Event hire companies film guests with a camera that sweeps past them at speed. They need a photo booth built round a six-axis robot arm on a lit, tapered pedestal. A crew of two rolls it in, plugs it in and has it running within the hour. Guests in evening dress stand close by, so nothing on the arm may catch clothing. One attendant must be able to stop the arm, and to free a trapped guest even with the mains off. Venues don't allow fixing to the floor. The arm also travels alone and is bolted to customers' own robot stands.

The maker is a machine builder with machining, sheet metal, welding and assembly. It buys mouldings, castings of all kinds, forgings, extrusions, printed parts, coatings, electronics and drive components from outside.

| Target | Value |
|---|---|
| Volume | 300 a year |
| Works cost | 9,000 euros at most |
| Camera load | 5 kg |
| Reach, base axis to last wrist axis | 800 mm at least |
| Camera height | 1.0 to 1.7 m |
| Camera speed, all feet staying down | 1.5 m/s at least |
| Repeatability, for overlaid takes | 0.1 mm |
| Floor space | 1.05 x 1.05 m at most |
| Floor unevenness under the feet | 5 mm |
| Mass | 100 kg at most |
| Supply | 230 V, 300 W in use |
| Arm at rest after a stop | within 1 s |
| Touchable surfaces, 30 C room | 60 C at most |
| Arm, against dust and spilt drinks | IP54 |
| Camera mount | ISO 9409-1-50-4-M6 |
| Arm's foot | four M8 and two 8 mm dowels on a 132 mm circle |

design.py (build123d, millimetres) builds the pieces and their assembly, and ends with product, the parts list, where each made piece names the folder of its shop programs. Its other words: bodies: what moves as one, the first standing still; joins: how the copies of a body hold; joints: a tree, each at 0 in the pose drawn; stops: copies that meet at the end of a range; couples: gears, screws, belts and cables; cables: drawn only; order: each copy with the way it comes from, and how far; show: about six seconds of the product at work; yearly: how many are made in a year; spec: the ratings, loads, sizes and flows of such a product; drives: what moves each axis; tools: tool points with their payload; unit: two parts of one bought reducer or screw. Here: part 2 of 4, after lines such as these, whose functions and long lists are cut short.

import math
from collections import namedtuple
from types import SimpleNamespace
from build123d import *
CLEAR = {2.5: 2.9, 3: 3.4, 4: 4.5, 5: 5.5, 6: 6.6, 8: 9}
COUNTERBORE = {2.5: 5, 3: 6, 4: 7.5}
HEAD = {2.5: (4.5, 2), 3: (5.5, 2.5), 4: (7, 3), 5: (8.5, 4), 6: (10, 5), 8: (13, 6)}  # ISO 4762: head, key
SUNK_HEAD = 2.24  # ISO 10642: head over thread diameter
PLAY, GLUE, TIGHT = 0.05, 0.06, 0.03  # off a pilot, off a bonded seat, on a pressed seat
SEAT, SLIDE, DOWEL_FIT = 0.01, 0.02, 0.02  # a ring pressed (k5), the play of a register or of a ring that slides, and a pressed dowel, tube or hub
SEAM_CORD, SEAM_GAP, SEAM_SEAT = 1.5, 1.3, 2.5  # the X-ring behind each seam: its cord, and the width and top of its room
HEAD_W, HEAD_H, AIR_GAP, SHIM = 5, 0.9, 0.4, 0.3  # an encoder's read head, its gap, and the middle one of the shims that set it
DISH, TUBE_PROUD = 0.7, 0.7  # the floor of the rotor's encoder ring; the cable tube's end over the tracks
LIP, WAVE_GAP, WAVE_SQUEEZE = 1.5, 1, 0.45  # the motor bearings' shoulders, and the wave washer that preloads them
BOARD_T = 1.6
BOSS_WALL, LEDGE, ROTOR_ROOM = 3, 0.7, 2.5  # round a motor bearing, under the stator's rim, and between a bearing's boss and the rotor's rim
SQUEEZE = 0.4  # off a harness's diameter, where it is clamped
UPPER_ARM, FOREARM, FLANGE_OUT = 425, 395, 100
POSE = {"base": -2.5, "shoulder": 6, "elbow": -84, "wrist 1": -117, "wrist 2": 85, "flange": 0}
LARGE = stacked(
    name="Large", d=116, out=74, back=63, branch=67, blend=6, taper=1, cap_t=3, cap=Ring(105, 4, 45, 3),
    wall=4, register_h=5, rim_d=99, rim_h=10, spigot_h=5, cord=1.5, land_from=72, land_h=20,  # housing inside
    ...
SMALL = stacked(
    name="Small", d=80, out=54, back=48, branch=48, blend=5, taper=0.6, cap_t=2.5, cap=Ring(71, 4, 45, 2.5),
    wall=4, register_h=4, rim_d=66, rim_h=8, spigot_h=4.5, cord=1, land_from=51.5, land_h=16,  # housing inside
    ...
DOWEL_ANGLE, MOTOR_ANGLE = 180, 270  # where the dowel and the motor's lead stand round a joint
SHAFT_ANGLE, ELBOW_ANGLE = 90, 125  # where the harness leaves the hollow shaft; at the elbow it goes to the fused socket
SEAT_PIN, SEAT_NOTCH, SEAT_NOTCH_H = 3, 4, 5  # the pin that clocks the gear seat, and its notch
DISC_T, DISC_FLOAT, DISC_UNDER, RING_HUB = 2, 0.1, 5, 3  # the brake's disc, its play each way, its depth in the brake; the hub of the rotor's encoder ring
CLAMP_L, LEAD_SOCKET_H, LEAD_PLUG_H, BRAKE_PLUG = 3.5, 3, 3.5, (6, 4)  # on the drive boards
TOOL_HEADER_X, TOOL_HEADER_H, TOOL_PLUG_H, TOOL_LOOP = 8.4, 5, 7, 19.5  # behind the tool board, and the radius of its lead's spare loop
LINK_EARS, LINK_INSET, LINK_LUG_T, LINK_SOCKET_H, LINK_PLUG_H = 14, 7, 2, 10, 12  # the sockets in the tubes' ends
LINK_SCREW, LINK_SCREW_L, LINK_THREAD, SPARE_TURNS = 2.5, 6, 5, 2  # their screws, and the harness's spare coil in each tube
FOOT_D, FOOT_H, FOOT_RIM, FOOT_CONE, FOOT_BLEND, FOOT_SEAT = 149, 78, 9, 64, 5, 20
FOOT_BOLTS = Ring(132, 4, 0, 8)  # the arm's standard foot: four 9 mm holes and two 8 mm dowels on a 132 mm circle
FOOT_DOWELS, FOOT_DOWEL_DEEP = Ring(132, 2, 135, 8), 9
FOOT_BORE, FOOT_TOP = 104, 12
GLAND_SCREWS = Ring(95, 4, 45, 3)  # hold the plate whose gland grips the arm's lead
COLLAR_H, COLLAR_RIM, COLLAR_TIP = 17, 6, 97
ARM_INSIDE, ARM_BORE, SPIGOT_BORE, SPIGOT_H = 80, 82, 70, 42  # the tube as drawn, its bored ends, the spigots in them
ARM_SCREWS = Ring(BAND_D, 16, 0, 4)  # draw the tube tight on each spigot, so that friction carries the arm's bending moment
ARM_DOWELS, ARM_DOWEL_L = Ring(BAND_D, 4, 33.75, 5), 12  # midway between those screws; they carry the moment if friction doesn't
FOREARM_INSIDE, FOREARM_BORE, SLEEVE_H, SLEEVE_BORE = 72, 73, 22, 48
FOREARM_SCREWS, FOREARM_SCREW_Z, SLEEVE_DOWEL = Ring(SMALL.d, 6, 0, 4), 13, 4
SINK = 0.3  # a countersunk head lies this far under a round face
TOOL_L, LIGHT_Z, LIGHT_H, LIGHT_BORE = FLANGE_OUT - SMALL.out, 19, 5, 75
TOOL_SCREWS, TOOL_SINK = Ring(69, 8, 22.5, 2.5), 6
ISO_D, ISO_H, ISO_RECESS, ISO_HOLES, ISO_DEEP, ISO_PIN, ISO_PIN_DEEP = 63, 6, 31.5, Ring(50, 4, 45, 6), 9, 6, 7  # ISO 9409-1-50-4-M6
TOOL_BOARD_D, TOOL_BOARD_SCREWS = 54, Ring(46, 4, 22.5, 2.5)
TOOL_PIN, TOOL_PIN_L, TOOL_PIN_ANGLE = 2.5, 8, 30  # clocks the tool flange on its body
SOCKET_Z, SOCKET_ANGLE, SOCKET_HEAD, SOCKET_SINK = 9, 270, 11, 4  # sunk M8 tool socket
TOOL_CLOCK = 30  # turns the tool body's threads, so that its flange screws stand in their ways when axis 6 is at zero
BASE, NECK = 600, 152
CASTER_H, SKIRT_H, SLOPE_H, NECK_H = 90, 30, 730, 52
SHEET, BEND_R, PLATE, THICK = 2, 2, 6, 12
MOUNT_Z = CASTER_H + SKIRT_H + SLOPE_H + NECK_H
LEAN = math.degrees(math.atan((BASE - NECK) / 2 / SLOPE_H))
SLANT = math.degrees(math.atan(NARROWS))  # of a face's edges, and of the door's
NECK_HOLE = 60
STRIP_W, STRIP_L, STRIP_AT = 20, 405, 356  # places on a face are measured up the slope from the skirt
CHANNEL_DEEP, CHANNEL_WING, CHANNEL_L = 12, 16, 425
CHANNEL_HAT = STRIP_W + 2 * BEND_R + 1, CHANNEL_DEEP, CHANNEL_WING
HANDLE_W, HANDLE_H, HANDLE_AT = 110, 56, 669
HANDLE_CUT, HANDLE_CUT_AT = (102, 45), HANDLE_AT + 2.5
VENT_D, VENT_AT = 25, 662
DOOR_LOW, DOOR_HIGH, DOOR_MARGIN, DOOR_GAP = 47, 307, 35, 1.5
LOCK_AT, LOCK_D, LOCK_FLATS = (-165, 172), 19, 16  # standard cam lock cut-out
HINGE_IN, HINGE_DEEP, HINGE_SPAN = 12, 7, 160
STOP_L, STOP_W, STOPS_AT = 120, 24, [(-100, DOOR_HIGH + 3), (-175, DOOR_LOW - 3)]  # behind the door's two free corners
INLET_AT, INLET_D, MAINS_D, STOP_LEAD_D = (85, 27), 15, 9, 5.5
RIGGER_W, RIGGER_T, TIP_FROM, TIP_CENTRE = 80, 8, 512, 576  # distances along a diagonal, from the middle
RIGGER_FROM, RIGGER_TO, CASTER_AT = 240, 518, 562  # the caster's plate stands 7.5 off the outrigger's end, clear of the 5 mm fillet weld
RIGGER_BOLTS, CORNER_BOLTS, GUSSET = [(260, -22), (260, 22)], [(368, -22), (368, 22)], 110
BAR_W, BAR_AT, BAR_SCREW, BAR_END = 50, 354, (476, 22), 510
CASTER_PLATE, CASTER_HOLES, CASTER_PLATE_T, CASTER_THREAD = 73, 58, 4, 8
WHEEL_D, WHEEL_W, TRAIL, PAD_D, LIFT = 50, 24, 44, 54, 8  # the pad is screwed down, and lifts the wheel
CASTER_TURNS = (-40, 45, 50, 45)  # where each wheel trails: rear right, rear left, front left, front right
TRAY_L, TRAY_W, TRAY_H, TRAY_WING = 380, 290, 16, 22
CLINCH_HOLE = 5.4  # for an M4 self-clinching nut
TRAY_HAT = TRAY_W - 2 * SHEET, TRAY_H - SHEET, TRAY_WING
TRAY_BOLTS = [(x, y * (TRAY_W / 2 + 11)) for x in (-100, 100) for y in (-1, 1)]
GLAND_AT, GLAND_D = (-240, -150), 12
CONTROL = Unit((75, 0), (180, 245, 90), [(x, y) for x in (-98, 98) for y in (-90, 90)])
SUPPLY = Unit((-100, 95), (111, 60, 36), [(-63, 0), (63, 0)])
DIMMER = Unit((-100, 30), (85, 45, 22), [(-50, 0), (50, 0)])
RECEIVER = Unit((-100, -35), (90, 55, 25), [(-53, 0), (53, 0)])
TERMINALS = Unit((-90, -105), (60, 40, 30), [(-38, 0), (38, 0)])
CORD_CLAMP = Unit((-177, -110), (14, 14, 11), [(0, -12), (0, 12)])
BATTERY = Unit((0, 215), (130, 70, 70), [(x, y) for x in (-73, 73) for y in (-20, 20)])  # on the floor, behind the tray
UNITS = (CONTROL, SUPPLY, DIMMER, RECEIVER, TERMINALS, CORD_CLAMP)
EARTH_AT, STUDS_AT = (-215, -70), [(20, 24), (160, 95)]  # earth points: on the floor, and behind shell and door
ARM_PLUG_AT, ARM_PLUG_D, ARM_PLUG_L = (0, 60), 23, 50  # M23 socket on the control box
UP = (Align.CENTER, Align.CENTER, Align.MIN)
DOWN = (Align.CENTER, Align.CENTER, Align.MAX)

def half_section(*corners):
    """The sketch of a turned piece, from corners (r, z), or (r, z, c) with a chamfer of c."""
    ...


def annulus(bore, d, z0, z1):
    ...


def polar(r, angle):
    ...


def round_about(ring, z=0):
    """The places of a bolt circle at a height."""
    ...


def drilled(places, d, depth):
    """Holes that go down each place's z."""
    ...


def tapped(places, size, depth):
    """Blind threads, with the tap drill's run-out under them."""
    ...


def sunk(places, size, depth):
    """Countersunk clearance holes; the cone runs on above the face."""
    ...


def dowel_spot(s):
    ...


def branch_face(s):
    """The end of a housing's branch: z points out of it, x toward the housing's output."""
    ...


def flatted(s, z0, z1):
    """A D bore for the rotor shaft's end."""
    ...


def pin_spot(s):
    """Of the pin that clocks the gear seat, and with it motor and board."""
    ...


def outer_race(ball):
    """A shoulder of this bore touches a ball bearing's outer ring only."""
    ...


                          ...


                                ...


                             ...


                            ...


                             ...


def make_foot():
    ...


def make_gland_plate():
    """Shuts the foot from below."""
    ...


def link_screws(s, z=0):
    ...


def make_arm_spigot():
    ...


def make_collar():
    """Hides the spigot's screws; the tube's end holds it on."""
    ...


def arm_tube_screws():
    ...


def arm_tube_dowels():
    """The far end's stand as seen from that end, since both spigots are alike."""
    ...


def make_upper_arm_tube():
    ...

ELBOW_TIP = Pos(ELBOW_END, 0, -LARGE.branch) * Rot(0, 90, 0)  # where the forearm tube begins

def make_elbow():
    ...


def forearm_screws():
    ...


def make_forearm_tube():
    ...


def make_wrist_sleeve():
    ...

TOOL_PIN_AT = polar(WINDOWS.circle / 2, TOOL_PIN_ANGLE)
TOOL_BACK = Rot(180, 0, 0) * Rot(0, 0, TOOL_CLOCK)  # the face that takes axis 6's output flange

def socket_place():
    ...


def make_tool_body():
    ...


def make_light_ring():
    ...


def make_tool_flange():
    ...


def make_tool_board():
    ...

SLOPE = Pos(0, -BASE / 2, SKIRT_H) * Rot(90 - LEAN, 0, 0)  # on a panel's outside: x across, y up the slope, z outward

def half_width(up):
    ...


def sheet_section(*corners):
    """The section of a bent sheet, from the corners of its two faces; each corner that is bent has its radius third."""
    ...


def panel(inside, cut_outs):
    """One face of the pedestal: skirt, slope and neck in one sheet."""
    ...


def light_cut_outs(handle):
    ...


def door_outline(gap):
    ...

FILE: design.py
def door_cut_outs():
    with BuildSketch() as cuts:
        add(door_outline(DOOR_GAP))
        with Locations(Pos(half_width(DOOR_HIGH) - DOOR_MARGIN, DOOR_HIGH) * Rot(0, 0, SLANT) * Pos(DOOR_GAP - HINGE_IN, 0)):
            RectangleRounded(2 * HINGE_IN, 2 * HINGE_DEEP, 2)  # room for the door's corner as it swings
        with Locations((0, VENT_AT)):
            Circle(VENT_D / 2)
        with Locations(INLET_AT):
            Circle(INLET_D / 2)
    return cuts.sketch


def make_handle_panel(): return panel(False, light_cut_outs(True))
def make_light_panel(): return panel(True, light_cut_outs(False))
def make_door_panel(): return panel(True, door_cut_outs())


def make_door():
    with BuildPart() as part:
        with BuildSketch():
            add(door_outline(0))
            with Locations(LOCK_AT):
                add(lock_section(0.2), mode=Mode.SUBTRACT)
        extrude(amount=SHEET)
    return part.part


def lock_section(play):
    with BuildSketch() as section:
        Circle((LOCK_D + play) / 2)
        Rectangle(LOCK_FLATS + play, 2 * LOCK_D, mode=Mode.INTERSECT)
    return section.sketch


def make_door_stop():
    with BuildPart() as part:
        with BuildSketch():
            RectangleRounded(STOP_L, STOP_W, 2)
        extrude(amount=SHEET)
    return part.part


def hat_section(width, deep, wing):
    """A hat that stands on its wings at y = 0, of this inside width and depth."""
    a, b, out = width / 2, width / 2 + SHEET, BEND_R + SHEET
    half = [(b + wing, 0), (b + wing, SHEET), (b, SHEET, BEND_R), (b, deep + SHEET, out), (a, deep, BEND_R), (a, 0, out)]
    left = [(-x, *rest) for x, *rest in half]
    return sheet_section(*half[:4], *left[3::-1], *left[:3:-1], *half[4:])


def make_light_channel():
    with BuildPart() as part:
        extrude(Plane.XZ * hat_section(*CHANNEL_HAT), CHANNEL_L / 2, both=True)
    return part.part


def tray_threads():
    return [(unit.at[0] + x, unit.at[1] + y) for unit in UNITS for x, y in unit.holes]


def make_tray():
    with BuildPart() as part:
        extrude(Plane.YZ * hat_section(*TRAY_HAT), TRAY_L / 2, both=True)
        drilled([Pos(x, y, SHEET) for x, y in TRAY_BOLTS], CLEAR[6], SHEET)
        drilled([Pos(x, y, TRAY_H) for x, y in tray_threads()], CLINCH_HOLE, SHEET)
    return part.part


DIAGONALS = [Rot(0, 0, 45 + 90 * k) for k in range(4)]


def on_diagonals(points):
    return [tuple((turn * Pos(x, y)).position)[:2] for turn in DIAGONALS for x, y in points]


def floor_threads():
    return on_diagonals(RIGGER_BOLTS) + TRAY_BOLTS + [EARTH_AT]


def battery_threads():
    return [(BATTERY.at[0] + x, BATTERY.at[1] + y) for x, y in BATTERY.holes]


def make_gusset():
    """Welded into a corner of the skirt; takes the screws that hold floor and outrigger."""
    corner, leg = (BASE / 2 - SHEET) * math.sqrt(2), GUSSET / math.sqrt(2)
    with BuildPart() as part:
        with BuildSketch() as outline:
            Polygon((corner - leg, -leg), (corner, 0), (corner - leg, leg), align=None)
            fillet(outline.vertices(), 3)
        extrude(amount=PLATE)
        drilled([Pos(x, y, PLATE) for x, y in CORNER_BOLTS], 6, PLATE)
    return part.part


def make_floor():
    side = BASE - 2 * SHEET - 2
    with BuildPart() as part:
        with BuildSketch():
            RectangleRounded(side, side, 3)
        extrude(amount=PLATE)
        drilled([Pos(x, y, PLATE) for x, y in floor_threads()], 6, PLATE)
        drilled([Pos(x, y, PLATE) for x, y in battery_threads()], 4, PLATE)
        drilled([Pos(x, y, PLATE) for x, y in on_diagonals(CORNER_BOLTS)], CLEAR[6], PLATE)
        drilled([Pos(*GLAND_AT, PLATE)], GLAND_D, PLATE)
    return part.part


def make_top_plate():
    with BuildPart() as part:
        with BuildSketch():
            RectangleRounded(NECK - 2 * SHEET, NECK - 2 * SHEET, 1)
            Circle(NECK_HOLE / 2, mode=Mode.SUBTRACT)
        extrude(amount=THICK)
        drilled(round_about(FOOT_BOLTS, THICK), FOOT_BOLTS.screw, THICK)
        drilled(round_about(FOOT_DOWELS, THICK), FOOT_DOWELS.screw - DOWEL_FIT, THICK)
    return part.part


def bar_screws():
    return [(BAR_SCREW[0], side * BAR_SCREW[1]) for side in (-1, 1)]


def make_outrigger():
    with BuildPart() as part:
        with BuildSketch():
            with Locations(((RIGGER_FROM + RIGGER_TO) / 2, 0)):
                RectangleRounded(RIGGER_TO - RIGGER_FROM, RIGGER_W, 2)
        extrude(amount=RIGGER_T)
        drilled([Pos(x, y, RIGGER_T) for x, y in RIGGER_BOLTS + CORNER_BOLTS], CLEAR[6], RIGGER_T)
        sunk([Pos(x, y, RIGGER_T) for x, y in bar_screws()], 6, RIGGER_T)
    return part.part


def caster_screws():
    return [(x * CASTER_HOLES / 2, y * CASTER_HOLES / 2) for x in (-1, 1) for y in (-1, 1)]


def make_outrigger_tip():
    with BuildPart() as part:
        with BuildSketch() as outline:
            with Locations((TIP_CENTRE, 0)):
                Circle(RIGGER_W / 2)
                Rectangle(TIP_CENTRE - TIP_FROM, RIGGER_W, align=(Align.MAX, Align.CENTER))
            fillet(outline.vertices().group_by(Axis.X)[0], 2)
        extrude(amount=THICK)
        tapped([Pos(CASTER_AT + x, y) * Rot(180, 0, 0) for x, y in caster_screws()], 6, CASTER_THREAD)
    return part.part


def bar_threads():
    along = (BAR_SCREW[0] - BAR_SCREW[1]) / math.sqrt(2)
    across = (BAR_SCREW[0] + BAR_SCREW[1]) / math.sqrt(2) - BAR_AT
    return [(-along, across), (along, across)]


def make_tie_bar():
    """Mitred under the outriggers, with the points cut off to let the casters swivel."""
    inner, outer, corner = BAR_AT - BAR_W / 2, BAR_AT + BAR_W / 2, BAR_END / math.sqrt(2)
    end = [(inner - 1, -BAR_W / 2), (corner - 0.5, corner + 0.5 - BAR_AT), (2 * corner - outer, BAR_W / 2)]
    with BuildPart() as part:
        with BuildSketch():
            Polygon(*end, *[(-x, y) for x, y in end[::-1]], align=None)
        extrude(amount=PLATE)
        drilled([Pos(x, y, PLATE) for x, y in bar_threads()], 6, PLATE)
    return part.part


# ================================================================ bought pieces: fasteners
def key_socket(size, top, deep):
    with BuildSketch(Plane.XY.offset(top)) as socket:
        RegularPolygon(size / 2, 6, major_radius=False)
    extrude(socket.sketch, -deep, mode=Mode.SUBTRACT)


def socket_screw(size, length):
    d, key = HEAD[size]
    with BuildPart() as part:
        revolve(half_section((0, -length), (size / 2, -length, 0.1 * size), (size / 2, 0), (d / 2, 0), (d / 2, size, 0.1 * size), (0, size)), Axis.Z)
        key_socket(key, size, 0.55 * size)
    return part.part


def sunk_screw(size, length):
    rim = SUNK_HEAD * size / 2
    with BuildPart() as part:
        revolve(half_section((0, -length), (size / 2, -length, 0.1 * size), (size / 2, size / 2 - rim), (rim, 0), (0, 0)), Axis.Z)
        key_socket({2.5: 1.5, 3: 2, 4: 2.5, 6: 4}[size], 0, 0.4 * size)
    return part.part


def button_screw(size, length):
    with BuildPart() as part:
        revolve(half_section((0, -length), (size / 2, -length, 0.1 * size), (size / 2, 0), (0.875 * size, 0), (0.875 * size, 0.1 * size),
                             (0.7 * size, 0.35 * size), (0.4 * size, 0.55 * size), (0, 0.55 * size)), Axis.Z)
        key_socket({4: 2.5, 6: 4}[size], 0.55 * size, 0.35 * size)
    return part.part


def hex_nut(size, flats, high):
    with BuildPart() as part:
        with BuildSketch():
            RegularPolygon(flats / 2, 6, major_radius=False)
            Circle(size / 2, mode=Mode.SUBTRACT)
        extrude(amount=high)
    return part.part


def clinch_nut():
    with BuildPart() as part:
        revolve(half_section((2, -0.9), (CLINCH_HOLE / 2, -0.9), (CLINCH_HOLE / 2, 0), (3.95, 0), (3.95, 2), (2, 2)), Axis.Z)
    return part.part


def dowel_pin(d, length):
    with BuildPart() as part:
        revolve(half_section((0, 0), (d / 2, 0, 0.1 * d), (d / 2, length, 0.1 * d), (0, length)), Axis.Z)
    return part.part


def pillar(s):
    m = s.pillar.screw
    with BuildPart() as part:
        with BuildSketch():
            RegularPolygon(0.8 * m, 6, major_radius=False)
        extrude(amount=s.pillar_h)
        Cylinder(m / 2, s.plate_t, align=DOWN)
        drilled([Pos(0, 0, s.pillar_h)], m, 7)
    return part.part


def pillar_shim(s):
    """Chosen from 0.1 to 0.5 thick, so that the pillars' tops stand a head and its gap over the rotor's track."""
    with BuildPart() as part:
        revolve(annulus(s.pillar.screw + 0.1, 2 * s.pillar.screw, 0, SHIM), Axis.Z)
    return part.part


# ================================================================ bought pieces: inside a joint
def inner_ring(ball):
    with BuildPart() as part:
        revolve(annulus(ball.bore, ball.bore + 0.32 * (ball.d - ball.bore), 0, ball.w), Axis.Z)
    return part.part


def outer_ring(ball):
    """With its balls and seals."""
    race, lip = (ball.d - 0.32 * (ball.d - ball.bore)) / 2, (ball.bore + 0.32 * (ball.d - ball.bore)) / 2 + 0.1
    with BuildPart() as part:
        revolve(half_section((lip, 0.3), (race, 0.3), (race, 0), (ball.d / 2, 0), (ball.d / 2, ball.w), (race, ball.w), (race, ball.w - 0.3), (lip, ball.w - 0.3)), Axis.Z)
    return part.part


def wave_washer(s):
    """Four waves, drawn free: higher than the gap in which it sits by more than that gap strays."""
    bore, d, rise = outer_race(s.ball) - 1, s.ball.d - 0.2, (WAVE_GAP + WAVE_SQUEEZE - s.wave_t) / 2
    quarter = (bore + d) / 16
    with BuildPart() as part:
        with BuildSketch(Plane.XZ):
            with BuildLine():
                low, high = [Spline(*[(k * quarter / 2, (WAVE_GAP + side * s.wave_t) / 2 + rise * math.cos(k * math.pi / 4)) for k in range(-10, 11)]) for side in (-1, 1)]
                Line(low @ 0, high @ 0)
                Line(low @ 1, high @ 1)
            make_face()
        extrude(amount=d, both=True)
        revolve(annulus(bore, d, -WAVE_GAP, 2 * WAVE_GAP), Axis.Z, mode=Mode.INTERSECT)
    return part.part


def roller_inner(s):
    r, mid, v = s.roller_pitch / 2 - 0.1, s.roller_w / 2, s.roller_w / 4
    with BuildPart() as part:
        revolve(half_section((s.roller_bore / 2, 0, 0.3), (r - 0.4, 0), (r - 0.4, mid - v + 0.4), (r - v, mid), (r - 0.4, mid + v - 0.4), (r - 0.4, s.roller_w), (s.roller_bore / 2, s.roller_w, 0.3)), Axis.Z)
        drilled(round_about(s.cup, s.roller_w), CLEAR[s.cup.screw], s.roller_w)
    return part.part


def roller_outer(s):
    """With its crossed rollers, which stand in the inner ring's V."""
    r, mid, v = s.roller_pitch / 2, s.roller_w / 2, s.roller_w / 4
    with BuildPart() as part:
        revolve(half_section((r + 0.5, 0), (s.roller_d / 2, 0, 0.6), (s.roller_d / 2, s.roller_w, 0.6), (r + 0.5, s.roller_w), (r + 0.5, mid + v + 0.5), (r - v, mid), (r + 0.5, mid - v - 0.5)), Axis.Z)
        drilled(round_about(s.race, s.roller_w), CLEAR[s.race.screw], s.roller_w)
    return part.part


def lip_seal(shaft, d, w):
    hub, r = shaft / 2, d / 2
    with BuildPart() as part:
        revolve(half_section((hub + 1, 0), (r, 0), (r, w), (r - 1.2, w), (r - 1.2, 1.2), (hub + 2, 1.2), (hub + 2, w - 1.5), (hub + 0.8, w - 1.5), (hub, w - 2.3), (hub, w - 2.8)), Axis.Z)
    return part.part


def flexspline(s):
    """The thin cup."""
    r, top, band, floor = s.cup_d / 2, s.seat_h + s.spline_w - 1, s.seat_h - 1, s.boss_t - 1.5
    with BuildPart() as part:
        revolve(half_section((s.roller_bore / 2, 0), (s.boss_d / 2, 0), (s.boss_d / 2, floor), (r - 0.3, floor, 0.6), (r - 0.3, band), (r, band), (r, top),
                             (r - 0.8, top), (r - 0.8, floor + 0.5, 0.4), (s.boss_d / 2, floor + 0.5), (s.boss_d / 2, s.boss_t), (s.roller_bore / 2, s.boss_t)), Axis.Z)
        drilled(round_about(s.cup, s.boss_t), CLEAR[s.cup.screw], s.boss_t)
    return part.part

def circular_spline(s):
    r, pilot = s.cup_d / 2 + 0.05, s.spline_pilot / 2
    with BuildPart() as part:
        revolve(half_section((r, -2), (pilot, -2, 0.3), (pilot, 0), (s.spline_d / 2, 0), (s.spline_d / 2, s.spline_w, 0.4), (r, s.spline_w)), Axis.Z)
        drilled(round_about(s.spline, s.spline_w), CLEAR[s.spline.screw], s.spline_w)
        if s.spline_sink:
            drilled(round_about(s.spline, s.spline_w), COUNTERBORE[s.spline.screw], s.spline_sink)
    return part.part


def wave_generator(s):
    """The cam in its thin ball bearing; z = 0 is the end of its hub, whose seal keeps the grease out of the hollow shaft."""
    r, hub, floor, top = s.cup_d / 2 - 0.85, s.tube_seal_d / 2 + 2, s.shaft_z - s.cam_z, s.case_z - 1 - s.cam_z
    low, race, seat = top - s.spline_w, 0.11 * s.cup_d, s.tube_seal_d / 2
    with BuildPart() as part:
        revolve(half_section((seat, 0, 0.3), (hub, 0), (hub, low), (r, low), (r, top), (s.shaft_bore / 2, top), (s.shaft_bore / 2, s.tube_seal_w), (seat, s.tube_seal_w)), Axis.Z)
        for z in (low, top - 1):
            revolve(annulus(2 * (r - race), 2 * r - 2, z, z + 1), Axis.Z, mode=Mode.SUBTRACT)
        flatted(s, floor, top)
    return part.part


def stator(s):
    """A coil on each tooth; z = 0 is the underside of the laminations."""
    bore, r = s.stator_bore / 2, (s.stator_d - PLAY) / 2
    with BuildPart() as part:
        revolve(half_section((bore, 0), (bore + 1.5, 0), (bore + 1.5, -s.turns, 1), (r - 2.2, -s.turns, 1), (r - 2.2, 0), (r, 0), (r, s.stack), (r - 2.2, s.stack),
                             (r - 2.2, s.stack + s.turns, 1), (bore + 1.5, s.stack + s.turns, 1), (bore + 1.5, s.stack), (bore, s.stack)), Axis.Z)
        with PolarLocations(r - 2, s.slots, start_angle=180 / s.slots):
            Box(r - bore, 1, 3 * s.stack + 2 * s.turns, align=(Align.MAX, Align.CENTER, Align.CENTER), mode=Mode.SUBTRACT)
    return part.part


def rotor(s):
    """A steel ring with its magnets. Its hub stands on the shaft's collar; a rim that is longer than the hub reaches over both bearings."""
    r, low, high = s.stator_bore / 2 - 0.5, s.rotor_z - s.stack_z + 0.5, s.rear_z - s.stack_z
    with BuildPart() as part:
        revolve(annulus(s.rotor_seat, 2 * r, 0, s.stack + 1), Axis.Z)
        for z0, z1 in ((0, low), (high, s.stack + 1)):
            if z1 > z0:
                drilled([Pos(0, 0, z1)], s.bearing_boss + 2 * ROTOR_ROOM, z1 - z0)
        with PolarLocations(r, s.poles, start_angle=180 / s.poles):
            Box(4, 1, s.stack + 1, align=UP, mode=Mode.SUBTRACT)
    return part.part


def brake_body(s):
    """Coil, springs, armature and cover plate, with the lug from which its lead rises."""
    bore, disc, slot = s.end_d / 2 + 3, s.brake.circle / 2 - 3.5, s.brake_h - DISC_UNDER
    low, high = slot - DISC_FLOAT, slot + DISC_T + DISC_FLOAT
    with BuildPart() as part:
        revolve(half_section((s.brake_pilot / 2, 0), (s.brake_d / 2, 0, 0.4), (s.brake_d / 2, s.brake_h, 0.4), (bore, s.brake_h), (bore, high), (disc, high),
                             (disc, low), (bore, low), (bore, 1.3), (s.brake_pilot / 2, 1.3)), Axis.Z)
        with Locations(Rot(0, 0, s.brake_angle) * Pos(s.brake_d / 2 - 1, 0, s.brake_sink + 1)):
            Box(s.pillar.circle / 2 - s.brake_d / 2 + 3, 6, 3, align=(Align.MIN, Align.CENTER, Align.MIN))
        sunk(round_about(s.brake, s.brake_h), s.brake.screw, s.brake_h)
    return part.part


def hub_square(s, play):
    with BuildSketch() as square:
        Rectangle(s.end_d + 2 + play, s.end_d + 2 + play)
        Circle((s.end_d + 5 + play) / 2, mode=Mode.INTERSECT)
    return square.sketch


def brake_hub(s):
    """Stops on the rear bearing's inner ring, and is itself the stop of the rotor's encoder ring."""
    collar, top = s.brake_z + 1.5 - s.hub_z, s.ring_z - RING_HUB - s.hub_z
    with BuildPart() as part:
        Cylinder(s.ball.bore / 2 + 1.25, collar, align=UP)
        extrude(Pos(0, 0, collar) * hub_square(s, 0), top - collar)
        Cylinder(s.end_d / 2, 1.5, align=UP, mode=Mode.SUBTRACT)
        flatted(s, 0, top)
    return part.part


def brake_disc(s):
    """Slides on the hub's square, so that the armature clamps it against the cover plate and both its faces brake."""
    with BuildPart() as part:
        with BuildSketch(Plane.XY.offset(s.brake_h - DISC_UNDER)):
            Circle(s.brake.circle / 2 - 4)
            add(hub_square(s, 0.1), mode=Mode.SUBTRACT)
        extrude(amount=DISC_T)
    return part.part


def motor_encoder(s):
    hub, (rim, r), top = s.end_d / 2, [d / 2 for d in s.outer_track], s.track_z - s.ring_z
    with BuildPart() as part:
        revolve(half_section((hub, -RING_HUB, 0.3), (hub + 2, -RING_HUB), (hub + 2, 0), (r, 0), (r, top), (rim, top), (rim, DISH), (hub, DISH)), Axis.Z)
    return part.part


def output_hub(s):
    """Underside and top of the output encoder's hub."""
    return DISH + 0.5, s.tube_z + s.tube_l - s.ring_z


def output_encoder(s):
    """Pressed on the cable tube by a mandrel that stops on the pillars. Three screws in its jacking threads bear on the rotor shaft's end, and lift it off."""
    bore, hub, r = s.tube_d / 2, s.inner_track[0] / 2 - 0.25, s.inner_track[1] / 2
    track, (low, high) = s.track_z - s.ring_z, output_hub(s)
    with BuildPart() as part:
        revolve(half_section((bore, low, 0.3), (r, low), (r, track), (hub, track), (hub, high), (bore, high)), Axis.Z)
        drilled(round_about(s.jack, high), s.jack.screw, high - low)
    return part.part


def read_head():
    """Its two rows of Hall sensors run along x."""
    with BuildPart() as part:
        Box(HEAD_W, HEAD_W, HEAD_H, align=UP)
    return part.part


def keyway(size):
    """The nose of a plug, with two corners cut off so that it goes in one way only."""
    with BuildSketch() as nose:
        Rectangle(size[0] - 1.6, size[1] - 1.6)
        chamfer(nose.vertices().group_by(Axis.X)[-1], 0.7)
    return nose.sketch


def socket(size, high):
    with BuildPart() as part:
        Box(*size, high, align=UP)
        extrude(Pos(0, 0, high) * keyway(size), -0.4 * size[1] - 0.2, mode=Mode.SUBTRACT)
    return part.part


def plug(size, on, high):
    """As it stands on a socket of that height; its contacts grip the socket's pins."""
    with BuildPart() as part:
        with Locations((0, 0, on)):
            Box(*size, high, align=UP)
        extrude(Pos(0, 0, on) * keyway(size), -0.4 * size[1])
    return part.part


def harness_socket(line):
    return socket(line.plug, line.rise - line.harness / 2 - 0.3)


def harness_plug(line):
    """Its cable leaves at the +x end, so that it passes lengthwise through cable tube and board."""
    return plug(line.plug, line.rise - line.harness / 2 - 0.3, line.harness + 0.6)


def harness_clamp(line):
    """A post, and the cable tie that is drawn tight round the harness."""
    with BuildPart() as part:
        with BuildSketch(Plane.YZ):
            Rectangle(line.harness + 1.4, line.rise, align=(Align.CENTER, Align.MIN))
            with Locations((0, line.rise)):
                Circle(line.harness / 2 + 0.7)
                Circle((line.harness - SQUEEZE) / 2, mode=Mode.SUBTRACT)
        extrude(amount=CLAMP_L / 2, both=True)
    return part.part


def link_centre(s, z):
    return Pos(s.link_x - LINK_INSET, 0, z)


def link_socket(s):
    """Ends a joint's short lead in the mouth of a tube; its lug lies on the spigot's end."""
    with BuildPart() as part:
        with BuildSketch() as lug:
            with Locations((s.link_x + 2.4, 0)):
                RectangleRounded(LINK_INSET + 2.4, LINK_EARS + 4.8, 2.4, align=(Align.MAX, Align.CENTER))
        extrude(lug.sketch, LINK_LUG_T)
        add(link_centre(s, 0) * Rot(0, 0, 90) * socket(s.plug, LINK_SOCKET_H))
        drilled(link_screws(s, LINK_LUG_T), CLEAR[LINK_SCREW], LINK_LUG_T)
    return part.part


def link_plug(s):
    with BuildPart() as part:
        add(link_centre(s, 0) * Rot(0, 0, 90) * plug(s.plug, LINK_SOCKET_H, LINK_PLUG_H))
    return part.part


def motor_plug(s):
    return s.plug[0], s.motor_lead + 2


def grommet(s, line):
    """Slit, laid round the harness and pressed into the output flange, where it grips the harness."""
    r, bore, head = s.tube_d / 2 - 0.9, (line.harness - SQUEEZE) / 2, -s.pilot_h - 0.5
    with BuildPart() as part:
        revolve(half_section((bore, head, 0.5), (r + 2, head, 0.5), (r + 2, 0), (r, 0), (r, s.tube_z, 0.6), (bore, s.tube_z, 0.3)), Axis.Z)
    return part.part


def lead_grommet(s):
    """Round the motor's wires, in the brake plate."""
    r, bore = s.lead_hole / 2 + 0.1, 0.55 * s.motor_lead + 0.05
    with BuildPart() as part:
        revolve(half_section((bore, -0.5), (r, -0.5, 0.2), (r, s.plate_t), (r + 0.6, s.plate_t), (r + 0.6, s.plate_t + 1), (bore, s.plate_t + 1)), Axis.Z)
    return part.part


def o_ring(s):
    with BuildPart() as part:
        Torus(s.groove_d / 2, s.cord / 2)
    return part.part


def seam_ring(s):
    """Runs on the output flange's rim, and keeps dust and spray out of the screws' ways."""
    r, half = (s.flange_d + SEAM_GAP) / 2, SEAM_CORD / 2
    with BuildPart() as part:
        with BuildSketch(Plane.XZ) as section:
            with Locations((r, 0)):
                RectangleRounded(SEAM_CORD, SEAM_CORD, 0.3)
            with Locations(*[(r + x, y) for x, y in (polar(half + 0.15, angle) for angle in range(0, 360, 90))]):
                Circle(0.35, mode=Mode.SUBTRACT)
        revolve(section.sketch, Axis.Z)
    return part.part


def tool_socket():
    with BuildPart() as part:
        revolve(half_section((0, -10), (4, -10), (4, 0), (5, 0), (5, 3.5, 0.4), (3.3, 3.5), (3.3, -2), (2.6, -2), (2.6, 2.5), (0, 2.5)), Axis.Z)
    return part.part


# ================================================================ bought pieces: pedestal
def caster_plate():
    with BuildPart() as part:
        with BuildSketch(Plane.XY.offset(CASTER_H)):
            RectangleRounded(CASTER_PLATE, CASTER_PLATE, 8)
        extrude(amount=-CASTER_PLATE_T)
        with Locations((0, 0, CASTER_H)):
            Cylinder(23, 9, align=DOWN)
        drilled([Pos(x, y, CASTER_H) for x, y in caster_screws()], CLEAR[6], CASTER_PLATE_T)
    return part.part


AXLE_Z, AXLE_L = WHEEL_D / 2 + LIFT, WHEEL_W + 16
AXLE = Pos(TRAIL, 0, AXLE_Z) * Rot(90, 0, 0)


def caster_body():
    with BuildPart() as part:
        revolve(half_section((28, 18), (34, 18, 2), (34, 41, 1.5), (32, 41), (32, CASTER_H - 9, 5), (0, CASTER_H - 9), (0, 70), (28, 70)), Axis.Z)
        with BuildSketch(Plane.XZ) as fork:
            Polygon((20, 20), (TRAIL + 11, 20), (TRAIL + 11, 41), (34, 75), (20, 75), align=None)
            fillet(fork.vertices().group_by(Axis.X)[-1], 9)
        extrude(amount=WHEEL_W / 2 + 6, both=True)
        with BuildSketch(Plane.XZ):
            SlotCenterPoint((TRAIL - 10, AXLE_Z - 1), (TRAIL, AXLE_Z), 20)  # the rib that runs from the band to the axle's boss
        extrude(amount=AXLE_L / 2, both=True)
        drilled([Pos(0, 0, 70)], PAD_D + 2, 70)
        with Locations((18, 0, 0)):
            Box(WHEEL_D, WHEEL_W + 2, LIFT + WHEEL_D + 4, align=(Align.MIN, Align.CENTER, Align.MIN), mode=Mode.SUBTRACT)
        for angle in (-120, 120):
            with BuildSketch(Plane(Rot(0, 0, angle) * Pos(18, 0, 55.5) * Rot(0, 90, 0))):
                RectangleRounded(27, 38, 3)
            extrude(amount=20, mode=Mode.SUBTRACT)
        with Locations(AXLE):
            Cylinder(4, AXLE_L, mode=Mode.SUBTRACT)
    return part.part


def caster_axle():
    """A rivet with a dimpled head at each end."""
    end = AXLE_L / 2
    with BuildPart() as part:
        revolve(half_section((0, 0), (4, 0), (4, end), (5, end), (5, end + 1.2, 0.6), (2, end + 1.2), (0, end)), Axis.Z)
        mirror(about=Plane.XY)
    return part.part


def caster_wheel():
    with BuildPart() as part:
        revolve(half_section((4.05, -WHEEL_W / 2), (WHEEL_D / 2, -WHEEL_W / 2, 2.5), (WHEEL_D / 2, WHEEL_W / 2, 2.5), (4.05, WHEEL_W / 2)), Axis.Z)
    return part.part


def caster_thumbwheel():
    with BuildPart() as part:
        with BuildSketch(Plane.XY.offset(54)):
            Circle(26)
            with PolarLocations(27, 12):
                Circle(4, mode=Mode.SUBTRACT)
        extrude(amount=12)
        with Locations((0, 0, 44)):
            Cylinder(9, 26, align=UP)
    return part.part


def caster_pad():
    with BuildPart() as part:
        revolve(half_section((0, 0), (PAD_D / 2, 0, 2), (PAD_D / 2, 44, 2), (0, 44)), Axis.Z)
        with Locations((18, 0, 0)):
            Box(PAD_D, WHEEL_W + 2, PAD_D, align=(Align.MIN, Align.CENTER, Align.MIN), mode=Mode.SUBTRACT)
    return part.part


def handle():
    """A snap-in pocket with a ramp below and a grip behind its upper lip."""
    w, h, up = HANDLE_CUT[0] - 0.4, HANDLE_CUT[1] - 0.4, HANDLE_CUT_AT - HANDLE_AT
    with BuildPart() as part:
        with BuildSketch():
            RectangleRounded(HANDLE_W, HANDLE_H, 3)
        extrude(amount=3)
        fillet(part.faces().sort_by(Axis.Z)[-1].edges(), 1.2)
        with BuildSketch():
            with Locations((0, up)):
                RectangleRounded(w, h, 1.5)
        extrude(amount=-22)
        with BuildSketch(Plane.XZ.offset(-up)):
            Polygon((w / 2, -SHEET), (w / 2 + 0.8, -SHEET), (w / 2, -SHEET - 7), align=None)  # barbs
            mirror(about=Plane.YZ)
        extrude(amount=8, both=True)
        with BuildSketch(Plane.YZ):
            Polygon((-17, 3), (-17, 0), (-2, -20), (22, -20), (22, -7), (7, -7), (7, -4), (22, -4), (22, 3), align=None)
        extrude(amount=w / 2 - 2, both=True, mode=Mode.SUBTRACT)
    return part.part


def light_strip():
    with BuildPart() as part:
        with BuildSketch():
            RectangleRounded(STRIP_W, STRIP_L, 1)
        extrude(amount=CHANNEL_DEEP + SHEET + 0.5)
    return part.part


def hinge_frame_leaf():
    """A swan neck round the door's heel; the pin lies along y, and z points out of the cabinet."""
    face, clear = HINGE_DEEP - SHEET, HINGE_IN + 3.5
    with BuildPart() as part:
        with BuildSketch(Plane.XZ):
            Circle(4.5)
            Polygon((-4, 0), (-4, -20), (32, -20), (32, face), (clear, face), (clear, -clear), (face, -clear), (face, -6), (3, 0), align=None)
        extrude(amount=13, both=True)
        Box(20, 16.4, 20, mode=Mode.SUBTRACT)
        Cylinder(2.5, 20, rotation=(90, 0, 0))
    return part.part


def hinge_door_leaf():
    face = HINGE_DEEP - SHEET
    with BuildPart() as part:
        with BuildSketch(Plane.XZ):
            Circle(4.5)
            Polygon((-28, face - 3), (0, face - 3), (0, face), (-28, face), align=None)
            Circle(2.46, mode=Mode.SUBTRACT)  # the spring eye grips its pin
        extrude(amount=8, both=True)
    return part.part


LOCK_L, CAM_L = 16, 62


def lock_body():
    with BuildPart() as part:
        extrude(lock_section(0), -LOCK_L)
        revolve(half_section((0, 0), (11.5, 0), (11.5, 5, 2), (0, 5)), Axis.Z)
        drilled([Pos(0, 0, 5)], 12.1, LOCK_L + 5)
    return part.part


def lock_barrel():
    with BuildPart() as part:
        revolve(half_section((0, -LOCK_L - 0.2), (6, -LOCK_L - 0.2), (6, 5.5), (0, 5.5)), Axis.Z)
        with Locations((0, 0, -LOCK_L - 0.2)):
            Box(8, 8, 2, align=DOWN)
        drilled([Pos(0, 0, -LOCK_L - 2.2) * Rot(180, 0, 0)], 4, 8)
        with Locations((0, 0, 5.5)):
            Box(6, 2, 12, align=DOWN, mode=Mode.SUBTRACT)
    return part.part


def lock_nut():
    with BuildPart() as part:
        with BuildSketch():
            RegularPolygon(11.5, 6, major_radius=False)
            Circle(LOCK_D / 2, mode=Mode.SUBTRACT)
        extrude(amount=-4)
    return part.part


def lock_cam():
    """Rides onto the panel by its bevels and springs over the paint; its crank is bent to set it."""
    low, high = -LOCK_L - 2.2, -SHEET - 2
    with BuildPart() as part:
        with BuildSketch(Plane.XZ):
            Polygon((9, low), (9, low + 2), (-22, low + 2), (-36, high + 2), (-CAM_L, high + 2), (-CAM_L, high), (-37, high), (-23, low), align=None)
        extrude(amount=8, both=True)
        chamfer(part.edges().filter_by(Axis.X).group_by(Axis.Z)[-1], 1)
        Box(8, 8, 3 * LOCK_L, mode=Mode.SUBTRACT)
    return part.part


def cam_screw():
    with BuildPart() as part:
        revolve(half_section((0, -6), (2, -6), (2, 0), (6.5, 0), (6.5, 1), (3.8, 1), (3.8, 3.2, 1), (0, 3.2)), Axis.Z)
        key_socket(2.5, 3.2, 1.5)
    return part.part


KEY_EYE, RING_D, RING_SAG = 20, 20, 40  # the eye's height over the lock barrel's face, the ring through it, and the angle at which that hangs


def key():
    """Its blade points to -z."""
    with BuildPart() as part:
        with BuildSketch(Plane.YZ):
            with Locations((0, 15)):
                RectangleRounded(20, 22, 6)
            with Locations((0, KEY_EYE)):
                Circle(3.5, mode=Mode.SUBTRACT)
        extrude(amount=2, both=True)
        with Locations((0, 0, -12)):
            Box(2, 6, 17, align=UP)
    return part.part


def key_ring():
    with BuildPart() as part:
        Torus(RING_D / 2, 0.8)
    return part.part


def cord_grip():
    """Its barb snaps in behind the sheet."""
    r = INLET_D / 2 - 0.1
    with BuildPart() as part:
        revolve(half_section((MAINS_D / 2, -16), (r, -16, 1), (r, -SHEET - 6), (r + 0.6, -SHEET), (r, -SHEET), (r, 0), (9.5, 0), (9.5, 3, 1), (MAINS_D / 2, 3)), Axis.Z)
    return part.part


def gland():
    with BuildPart() as part:
        revolve(half_section((3, -8), (6, -8), (6, 5.5), (8.3, 5.5), (8.3, 22, 2.3), (3, 22)), Axis.Z)
        with BuildSketch():
            RegularPolygon(7.5, 6, major_radius=False)
            Circle(3, mode=Mode.SUBTRACT)
        extrude(amount=3.5)
    return part.part


EAR_T = 2


def boxed_unit(unit):
    with BuildPart() as part:
        Box(*unit.size, align=UP)
        fillet(part.edges().filter_by(Axis.Z), 3)
        Box(unit.size[0] + 28, unit.size[1] - 8, EAR_T, align=UP)
        drilled([Pos(x, y, EAR_T) for x, y in unit.holes], CLEAR[4], EAR_T)
    return part.part


SOCKET_H = 10


def control_box():
    with BuildPart() as part:
        add(boxed_unit(CONTROL))
        with Locations((*ARM_PLUG_AT, CONTROL.size[2])):
            Cylinder(ARM_PLUG_D / 2, SOCKET_H, align=UP)
    return part.part


def cord_clamp():
    """A saddle that presses the mains cord 1 mm flat on the tray."""
    length, width, high = CORD_CLAMP.size
    with BuildPart() as part:
        with BuildSketch(Plane.YZ) as section:
            Rectangle(width, high, align=(Align.CENTER, Align.MIN))
            fillet(section.vertices().group_by(Axis.Y)[-1], 5)
            Rectangle(2 * (CORD_CLAMP.holes[1][1] + 5), EAR_T, align=(Align.CENTER, Align.MIN))
            SlotOverall(2 * (MAINS_D - 1), MAINS_D, rotation=90, mode=Mode.SUBTRACT)
        extrude(amount=length / 2, both=True)
        drilled([Pos(x, y, EAR_T) for x, y in CORD_CLAMP.holes], CLEAR[4], EAR_T)
    return part.part


def arm_plug():
    """Unscrewed through the door, it goes up through the neck when the arm is packed in its own case."""
    r = ARM_PLUG_D / 2
    with BuildPart() as part:
        revolve(half_section((r, 2), (r + 2, 2, 0.5), (r + 2, 18, 0.5), (r - 1, 18), (r - 1, ARM_PLUG_L, 5), (0, ARM_PLUG_L), (0, SOCKET_H), (r, SOCKET_H)), Axis.Z)
    return part.part


def earth_lug():
    with BuildPart() as part:
        with BuildSketch():
            SlotCenterPoint((5, 0), (10, 0), 12)
            Circle(3.2, mode=Mode.SUBTRACT)
        extrude(amount=LUG_T)
        with Locations((13, 0, 0)):
            Box(6, 8, 6, align=UP)
    return part.part


TOOTH_T, LUG_T, STUD_FOOT, STUD_L = 0.7, 1, 0.8, 10


def earth_stud():
    with BuildPart() as part:
        revolve(half_section((0, 0), (3.75, 0), (3.75, STUD_FOOT), (3, STUD_FOOT), (3, STUD_L, 0.5), (0, STUD_L)), Axis.Z)
    return part.part


def toothed_washer():
    with BuildPart() as part:
        with BuildSketch():
            Circle(5.5)
            Circle(3.2, mode=Mode.SUBTRACT)
            with PolarLocations(5.5, 12):
                Rectangle(2, 0.6, mode=Mode.SUBTRACT)
        extrude(amount=TOOTH_T)
    return part.part


STOP_D, STOP_GRIP, STOP_WELL_D, STOP_WELL = 44, 110, 20, 7
SELECTOR, RELEASE = [Pos(STOP_WELL - STOP_D / 2, 0, z) * Rot(0, -90, 0) for z in (50, 85)]  # the floors of two wells in the handle's side


def stop_handle():
    with BuildPart() as part:
        revolve(half_section((0, 0), (6, 0), (8, 16), (STOP_D / 2, 16, 5), (STOP_D / 2, STOP_GRIP, 2), (0, STOP_GRIP)), Axis.Z)
        drilled([well * Pos(0, 0, STOP_WELL) for well in (SELECTOR, RELEASE)], STOP_WELL_D, STOP_WELL)
    return part.part


def axis_selector():
    """Off, and axes 1 to 6."""
    with BuildPart() as part:
        Cylinder(STOP_WELL_D / 2 - 1, STOP_WELL, align=UP)
        Box(STOP_WELL_D - 4, 4, STOP_WELL + 6, align=UP)
    return part.part


def release_button():
    """Sunk in its well, so that nothing presses it by chance."""
    with BuildPart() as part:
        revolve(half_section((0, 0), (STOP_WELL_D / 2 - 2, 0), (STOP_WELL_D / 2 - 2, STOP_WELL - 3, 1), (0, STOP_WELL - 3)), Axis.Z)
    return part.part


def stop_button():
    with BuildPart() as part:
        revolve(half_section((0, 0), (11, 0), (11, 10), (20, 10), (20, 20, 4), (0, 20)), Axis.Z)
    return part.part


PLUG_D = 36


def mains_plug():
    with BuildPart() as part:
        revolve(half_section((0, 0), (7, 0), (9, 20), (PLUG_D / 2, 32), (PLUG_D / 2, 55, 1), (0, 55)), Axis.Z)
        with Locations((-9.5, 0, 55), (9.5, 0, 55)):
            Cylinder(2.4, 19, align=UP)
    return part.part


# ================================================================ where everything stands
# A joint's housing stands at JOINT_n, and the face to which its output flange is screwed at MOUNT_n.
FOOT = Pos(0, 0, MOUNT_Z)
MOUNT_1 = FOOT * Pos(0, 0, FOOT_H)
JOINT_1 = MOUNT_1 * Rot(0, 0, 180 + POSE["base"])
MOUNT_2 = JOINT_1 * branch_face(LARGE)
JOINT_2 = MOUNT_2 * Rot(0, 0, POSE["shoulder"] - 90)
JOINT_3 = JOINT_2 * Pos(UPPER_ARM, 0, 0) * Rot(0, 0, 180)
MOUNT_3 = JOINT_3 * Rot(0, 0, POSE["elbow"] - 180)
JOINT_4 = MOUNT_3 * Pos(FOREARM, 0, SMALL.out - LARGE.branch) * Rot(0, 180, 0)
MOUNT_4 = JOINT_4 * Rot(0, 0, 90 - POSE["wrist 1"])
JOINT_5 = MOUNT_4 * branch_face(SMALL).inverse()
MOUNT_5 = JOINT_5 * Rot(0, 0, 180 - POSE["wrist 2"])
JOINT_6 = MOUNT_5 * branch_face(SMALL).inverse()
MOUNT_6 = JOINT_6 * Rot(0, 0, TOOL_CLOCK - POSE["flange"])
TOOL = MOUNT_6 * TOOL_BACK.inverse()
LARGE.joints, LARGE.mounts = (JOINT_1, JOINT_2, JOINT_3), (MOUNT_1, MOUNT_2, MOUNT_3)
SMALL.joints, SMALL.mounts = (JOINT_4, JOINT_5, JOINT_6), (MOUNT_4, MOUNT_5, MOUNT_6)
ARM_ENDS = (JOINT_2 * branch_face(LARGE), JOINT_3 * branch_face(LARGE))
ARM_TUBE = ARM_ENDS[0] * Pos(0, 0, COLLAR_H)
FOREARM_TUBE = MOUNT_3 * ELBOW_TIP
SLEEVE = JOINT_4 * branch_face(SMALL)
ARM_LINKS, WRIST_LINK = [end * Pos(0, 0, SPIGOT_H) for end in ARM_ENDS], SLEEVE * Pos(0, 0, SLEEVE_H)

DECK = Pos(0, 0, CASTER_H)
FRONT, RIGHT, REAR, LEFT = [DECK * Rot(0, 0, 90 * k) for k in range(4)]
LIT_FACES = [side * SLOPE for side in (FRONT, RIGHT, REAR)]
DOOR = LEFT * SLOPE
DOOR_MIDDLE = (DOOR_LOW + DOOR_HIGH) / 2
HINGE = DOOR * Pos(half_width(DOOR_MIDDLE) - DOOR_MARGIN, DOOR_MIDDLE) * Rot(0, 0, SLANT) * Pos(-HINGE_IN, 0, -HINGE_DEEP)
HINGES = [HINGE * Pos(0, side * HINGE_SPAN / 2) for side in (-1, 1)]
LOCK = DOOR * Pos(*LOCK_AT)
KEY = LOCK * Pos(0, 0, 5.5) * Rot(0, 0, 90)
KEY_RING = KEY * Pos(0, 0, KEY_EYE) * Rot(0, -RING_SAG, 0) * Pos(0, 0, RING_D / 2)
SPARE_KEY = KEY_RING * Rot(0, 90 - LEAN + RING_SAG, 0) * Pos(0, 0, -KEY_EYE - RING_D / 2)
CASTERS = [turn * Pos(CASTER_AT, 0, 0) for turn in DIAGONALS]
SWIVELS = [Pos(caster.position) * Rot(0, 0, angle) for caster, angle in zip(CASTERS, CASTER_TURNS)]
TRAY = DECK * Pos(0, 0, PLATE)
SHELF = TRAY * Pos(0, 0, TRAY_H)
STOP = Pos(-1300, -160, STOP_D / 2) * Rot(0, 0, 225) * Rot(0, 90, 0)  # outside the arm's sweep
WALL_PLUG = Pos(-456, -560, PLUG_D / 2) * Rot(90, 0, 0)
UPSIDE = Rot(180, 0, 0)
STUDS = [DOOR * Pos(x, y, -SHEET) * UPSIDE for x, y in STUDS_AT]
EARTHS = [TRAY * Pos(*EARTH_AT) * Rot(0, 0, -90), *[stud * Pos(0, 0, STUD_FOOT) for stud in STUDS]]
ARM_PLUG = SHELF * Pos(*CONTROL.at) * Pos(*ARM_PLUG_AT, CONTROL.size[2])
GLAND_PLATE = FOOT * Pos(0, 0, FOOT_H - FOOT_TOP) * UPSIDE
TOOL_INLET = Pos(SMALL.bend + SMALL.plug[0] / 2, 0, LIGHT_Z + BOARD_T) * Rot(0, 0, 180)  # on top of the tool board, open to a finger while the tool flange is off
TOOL_HEADER = Pos(TOOL_HEADER_X, 0, LIGHT_Z) * Rot(0, 0, 90) * UPSIDE  # behind it, for the tool socket's lead


def at(*levels):
    return [Pos(0, 0, z) for z in levels]


def copies(piece, frames, places=(Pos(),)):
    return [frame * place * piece for frame in frames for place in places]


def on_board(s, angle, r):
    return Rot(0, 0, angle) * Pos(r, 0, s.board_z + BOARD_T)


def lines(s):
    """The sizes of harness that a board can take from its shaft: a large one also has the wrist's fused socket, which is fitted at the elbow only."""
    return (LARGE, SMALL) if s is LARGE else (SMALL,)


def shaft_way(s, line):
    """Where the harness ends its bend out of the hollow shaft; x runs on along it."""
    return on_board(s, SHAFT_ANGLE if line is s else ELBOW_ANGLE, line.bend)


def shaft_clamp(s, line):
    return shaft_way(s, line) * Pos(CLAMP_L / 2, 0)


def shaft_socket(s, line):
    return shaft_way(s, line) * Pos(CLAMP_L + 1 + line.plug[0] / 2, 0) * Rot(0, 0, 180)


def branch_socket(s):
    return on_board(s, 0, s.plug_x - s.plug[0] / 2)


def harness_ends(s):
    """Of one size of harness in the joints of its own size; the elbow's shaft has the wrist's."""
    places = [joint * place for joint in s.joints for place in (branch_socket(s), shaft_socket(s, s))]
    return places[:-1] if s is LARGE else places


def head_places(s):
    """Under the board: the read heads over the output's track and over the rotor's, each with its x along the track."""
    return [Rot(0, 0, angle - 90) * Pos(0, sum(track) / 4, s.board_z) * UPSIDE for track, angle in zip((s.inner_track, s.outer_track), s.head_angles)]


def lead_socket(s, angle, size):
    """On top of the board, under the cap; its wires come up round the board's edge."""
    return on_board(s, angle, s.lead_r - s.lead_bend - size[1] / 2) * Rot(0, 0, -90)


def motor_socket(s):
    return lead_socket(s, MOTOR_ANGLE, motor_plug(s))


def brake_socket(s):
    return lead_socket(s, s.brake_angle, BRAKE_PLUG)


def dowel_place(s):
    return [Pos(*dowel_spot(s), s.land - 0.5 - s.lengths["dowel"])]


def joint_screw(s, use):
    return socket_screw(getattr(s, {"board": "pillar", "motor": "plate"}.get(use, use)).screw, s.lengths[use])


if __name__ == "__main__":
    assembly = Compound(children=[
        # Pedestal
        *copies(make_handle_panel(), (FRONT, REAR)),  # Handle panel
        RIGHT * make_light_panel(),  # Light panel-1
        LEFT * make_door_panel(),  # Door panel-1
        FOOT * Pos(0, 0, -THICK) * make_top_plate(),  # Top plate-1
        *copies(make_gusset(), DIAGONALS, [TRAY]),  # Gusset
        *copies(make_light_channel(), LIT_FACES, [Pos(0, STRIP_AT, -SHEET) * UPSIDE]),  # Light channel
        *copies(light_strip(), LIT_FACES, [Pos(0, STRIP_AT, -SHEET - CHANNEL_DEEP)]),  # Light strip
        *copies(handle(), LIT_FACES[::2], [Pos(0, HANDLE_AT)]),  # Handle
        DOOR * Pos(0, 0, -SHEET) * make_door(),  # Door-1
        *copies(make_door_stop(), [DOOR], [Pos(x, y, -2 * SHEET) for x, y in STOPS_AT]),  # Door stop
        *copies(hinge_frame_leaf(), HINGES),  # Hinge frame leaf
        *copies(hinge_door_leaf(), HINGES),  # Hinge door leaf
        LOCK * lock_body(),  # Lock body-1
        LOCK * lock_barrel(),  # Lock barrel-1
        LOCK * Pos(0, 0, -SHEET) * lock_nut(),  # Lock nut-1
        LOCK * lock_cam(),  # Lock cam-1
        LOCK * Pos(0, 0, -LOCK_L - 2.2) * UPSIDE * cam_screw(),  # Cam screw-1
        *copies(key(), (KEY, SPARE_KEY)),  # Key
        KEY_RING * Rot(90, 0, 0) * key_ring(),  # Key ring-1
        DOOR * Pos(*INLET_AT) * cord_grip(),  # Cord grip-1
        DECK * make_floor(),  # Floor-1

        *copies(make_outrigger(), DIAGONALS, at(CASTER_H - RIGGER_T)),  # Outrigger
        *copies(make_outrigger_tip(), DIAGONALS, [DECK]),  # Outrigger tip
        *copies(make_tie_bar(), (FRONT, RIGHT, REAR, LEFT), [Pos(0, BAR_AT, -RIGGER_T - PLATE)]),  # Tie bar
        *copies(sunk_screw(6, 14), DIAGONALS, [DECK * Pos(x, y) for x, y in bar_screws()]),  # Tie bar screw
        *copies(socket_screw(6, 14), DIAGONALS, [DECK * Pos(x, y, -RIGGER_T) * UPSIDE for x, y in RIGGER_BOLTS]),  # Outrigger screw
        *copies(socket_screw(6, 20), DIAGONALS, [DECK * Pos(x, y, -RIGGER_T) * UPSIDE for x, y in CORNER_BOLTS]),  # Corner screw
        *copies(caster_plate(), CASTERS),  # Caster plate
        *copies(caster_body(), SWIVELS),  # Caster body
        *copies(caster_wheel(), SWIVELS, [AXLE]),  # Caster wheel
        *copies(caster_axle(), SWIVELS, [AXLE]),  # Caster axle
        *copies(caster_thumbwheel(), SWIVELS),  # Caster thumbwheel
        *copies(caster_pad(), SWIVELS),  # Caster pad
        *copies(button_screw(6, 10), CASTERS, [DECK * Pos(x, y, -CASTER_PLATE_T) * UPSIDE for x, y in caster_screws()]),  # Caster screw
        TRAY * make_tray(),  # Tray-1
        *copies(clinch_nut(), [SHELF], [Pos(x, y, -SHEET) * UPSIDE for x, y in tray_threads()]),  # Tray nut
        *copies(button_screw(6, 8), [TRAY], [Pos(x, y, SHEET) for x, y in TRAY_BOLTS]),  # Tray screw
        SHELF * Pos(*CONTROL.at) * control_box(),  # Control box-1
        ARM_PLUG * arm_plug(),  # Arm plug-1
        SHELF * Pos(*SUPPLY.at) * boxed_unit(SUPPLY),  # Light supply-1
        SHELF * Pos(*DIMMER.at) * boxed_unit(DIMMER),  # Light controller-1
        SHELF * Pos(*RECEIVER.at) * boxed_unit(RECEIVER),  # Receiver-1
        SHELF * Pos(*TERMINALS.at) * boxed_unit(TERMINALS),  # Mains terminals-1
        SHELF * Pos(*CORD_CLAMP.at) * cord_clamp(),  # Cord clamp-1
        *copies(button_screw(4, 6), [SHELF], [Pos(x, y, EAR_T) for x, y in tray_threads()]),  # Unit screw
        TRAY * Pos(*BATTERY.at) * boxed_unit(BATTERY),  # Buffer battery-1
        *copies(button_screw(4, 8), [TRAY], [Pos(x, y, EAR_T) for x, y in battery_threads()]),  # Battery screw
        *copies(earth_stud(), STUDS),  # Earth stud
        *copies(toothed_washer(), EARTHS),  # Earth washer
        *copies(earth_lug(), EARTHS, at(TOOTH_T)),  # Earth lug
        EARTHS[0] * Pos(0, 0, TOOTH_T + LUG_T) * button_screw(6, 8),  # Earth screw-1
        *copies(hex_nut(6, 10, 5.2), EARTHS[1:], at(TOOTH_T + LUG_T)),  # Earth nut
        *copies(gland(), (DECK * Pos(*GLAND_AT) * UPSIDE, GLAND_PLATE * Pos(0, 0, SHEET))),  # Gland
        STOP * stop_handle(),  # Stop handle-1
        STOP * Pos(0, 0, STOP_GRIP) * stop_button(),  # Stop button-1
        STOP * SELECTOR * axis_selector(),  # Axis selector-1
        STOP * RELEASE * release_button(),  # Release button-1
        WALL_PLUG * mains_plug(),  # Mains plug-1
        # Links
        FOOT * make_foot(),  # Foot-1
        GLAND_PLATE * make_gland_plate(),  # Gland plate-1
        GLAND_PLATE * UPSIDE * hex_nut(GLAND_D, 15, 5),  # Gland nut-1
        *copies(socket_screw(GLAND_SCREWS.screw, 8), [GLAND_PLATE], round_about(GLAND_SCREWS, SHEET)),  # Gland plate screw
        *copies(dowel_pin(8, 20), [FOOT], round_about(FOOT_DOWELS, -THICK)),  # Foot dowel
        *copies(socket_screw(8, 30), [FOOT], round_about(FOOT_BOLTS, FOOT_SEAT)),  # Foot screw
        *copies(make_arm_spigot(), ARM_ENDS),  # Arm spigot
        *copies(dowel_pin(LARGE.dowel, LARGE.lengths["dowel"]), ARM_ENDS, dowel_place(LARGE)),  # Spigot dowel
        *copies(joint_screw(LARGE, "mount"), ARM_ENDS, round_about(LARGE.mount, LARGE.land)),  # Spigot screw
        *copies(link_socket(LARGE), ARM_LINKS),  # Upper arm socket
        *copies(link_plug(LARGE), ARM_LINKS),  # Upper arm plug
        WRIST_LINK * link_socket(SMALL),  # Forearm socket-1
        WRIST_LINK * link_plug(SMALL),  # Forearm plug-1
        *[link * place * socket_screw(LINK_SCREW, LINK_SCREW_L) for link, s in zip((*ARM_LINKS, WRIST_LINK), (LARGE, LARGE, SMALL)) for place in link_screws(s, LINK_LUG_T)],  # Socket screw
        *copies(make_collar(), ARM_ENDS),  # Collar
        ARM_TUBE * make_upper_arm_tube(),  # Upper arm tube-1
        *copies(sunk_screw(ARM_SCREWS.screw, 12), [ARM_TUBE], arm_tube_screws()),  # Upper arm screw
        *copies(dowel_pin(ARM_DOWELS.screw, ARM_DOWEL_L), [ARM_TUBE], [p * Pos(0, 0, -SINK - ARM_DOWEL_L) for p in arm_tube_dowels()]),  # Arm dowel
        MOUNT_3 * make_elbow(),  # Elbow-1
        FOREARM_TUBE * make_forearm_tube(),  # Forearm tube-1
        *copies(sunk_screw(FOREARM_SCREWS.screw, 10), [FOREARM_TUBE], forearm_screws()),  # Forearm screw
        SLEEVE * make_wrist_sleeve(),  # Wrist sleeve-1
        *copies(dowel_pin(SMALL.dowel, SMALL.lengths["dowel"]), [SLEEVE], dowel_place(SMALL)),  # Sleeve dowel
        *copies(joint_screw(SMALL, "mount"), [SLEEVE], round_about(SMALL.mount, SMALL.land)),  # Sleeve screw
        TOOL * make_tool_body(),  # Tool body-1
        TOOL * Pos(0, 0, LIGHT_Z) * make_light_ring(),  # Light ring-1
        TOOL * Pos(0, 0, LIGHT_Z) * make_tool_board(),  # Tool board-1
        *copies(socket_screw(TOOL_BOARD_SCREWS.screw, 5), [TOOL], round_about(TOOL_BOARD_SCREWS, LIGHT_Z + BOARD_T)),  # Tool board screw
        TOOL * TOOL_INLET * harness_socket(SMALL),  # Tool inlet-1
        TOOL * TOOL_INLET * harness_plug(SMALL),  # Tool inlet plug-1
        TOOL * TOOL_HEADER * socket(SMALL.plug, TOOL_HEADER_H),  # Tool header-1
        TOOL * TOOL_HEADER * plug(SMALL.plug, TOOL_HEADER_H, TOOL_PLUG_H),  # Tool plug-1
        TOOL * Pos(*TOOL_PIN_AT, LIGHT_Z + LIGHT_H - TOOL_PIN_L / 2) * dowel_pin(TOOL_PIN, TOOL_PIN_L),  # Tool dowel-1
        TOOL * socket_place()[0] * Pos(0, 0, -SOCKET_SINK) * tool_socket(),  # Tool socket-1
        TOOL * Pos(0, 0, LIGHT_Z + LIGHT_H) * make_tool_flange(),  # Tool flange-1
        *copies(socket_screw(TOOL_SCREWS.screw, 16), [TOOL], round_about(TOOL_SCREWS, TOOL_L - ISO_H - TOOL_SINK)),  # Tool flange screw
        # Axes 1 to 3
        *copies(make_large_housing(), LARGE.joints),  # Large housing
        *copies(lip_seal(LARGE.hub_d, LARGE.seal_d, LARGE.seal_w), LARGE.joints, at(LARGE.web_z + 1)),  # Large lip seal
        *copies(seam_ring(LARGE), LARGE.joints, at(SEAM_SEAT - SEAM_CORD / 2)),  # Large seam ring
        *copies(dowel_pin(SEAT_PIN, LARGE.lengths["pin"]), LARGE.joints, [Pos(*pin_spot(LARGE), LARGE.relief_z + 0.5)]),  # Large seat pin
        *copies(make_large_output_flange(), LARGE.mounts),  # Large output flange
        *copies(make_large_cable_tube(), LARGE.mounts, at(LARGE.tube_z)),  # Large cable tube
        *copies(grommet(LARGE, LARGE), LARGE.mounts[:2]),  # Large grommet
        *copies(dowel_pin(LARGE.dowel, LARGE.lengths["dowel"]), LARGE.mounts, dowel_place(LARGE)),  # Large dowel
        *copies(joint_screw(LARGE, "mount"), LARGE.mounts, round_about(LARGE.mount, LARGE.land)),  # Large flange screw
        *copies(roller_inner(LARGE), LARGE.mounts, at(LARGE.roller_z)),  # Large output bearing inner
        *copies(roller_outer(LARGE), LARGE.joints, at(LARGE.roller_z)),  # Large output bearing outer
        *copies(make_large_gear_seat(), LARGE.joints, at(LARGE.cup_z)),  # Large gear seat
        *copies(joint_screw(LARGE, "race"), LARGE.joints, round_about(LARGE.race, LARGE.cup_z + LARGE.seat_land)),  # Large seat screw
        *copies(flexspline(LARGE), LARGE.mounts, at(LARGE.cup_z)),  # Large flexspline
        *copies(joint_screw(LARGE, "cup"), LARGE.mounts, round_about(LARGE.cup, LARGE.cup_z + LARGE.boss_t)),  # Large cup screw
        *copies(circular_spline(LARGE), LARGE.joints, at(LARGE.spline_z)),  # Large circular spline
        *copies(wave_generator(LARGE), LARGE.joints, at(LARGE.cam_z)),  # Large wave generator
        *copies(lip_seal(LARGE.tube_d, LARGE.tube_seal_d, LARGE.tube_seal_w), LARGE.joints, [Pos(0, 0, LARGE.cam_z + LARGE.tube_seal_w) * UPSIDE]),  # Large tube seal
        *copies(make_large_motor_case(), LARGE.joints, at(LARGE.case_z)),  # Large motor case
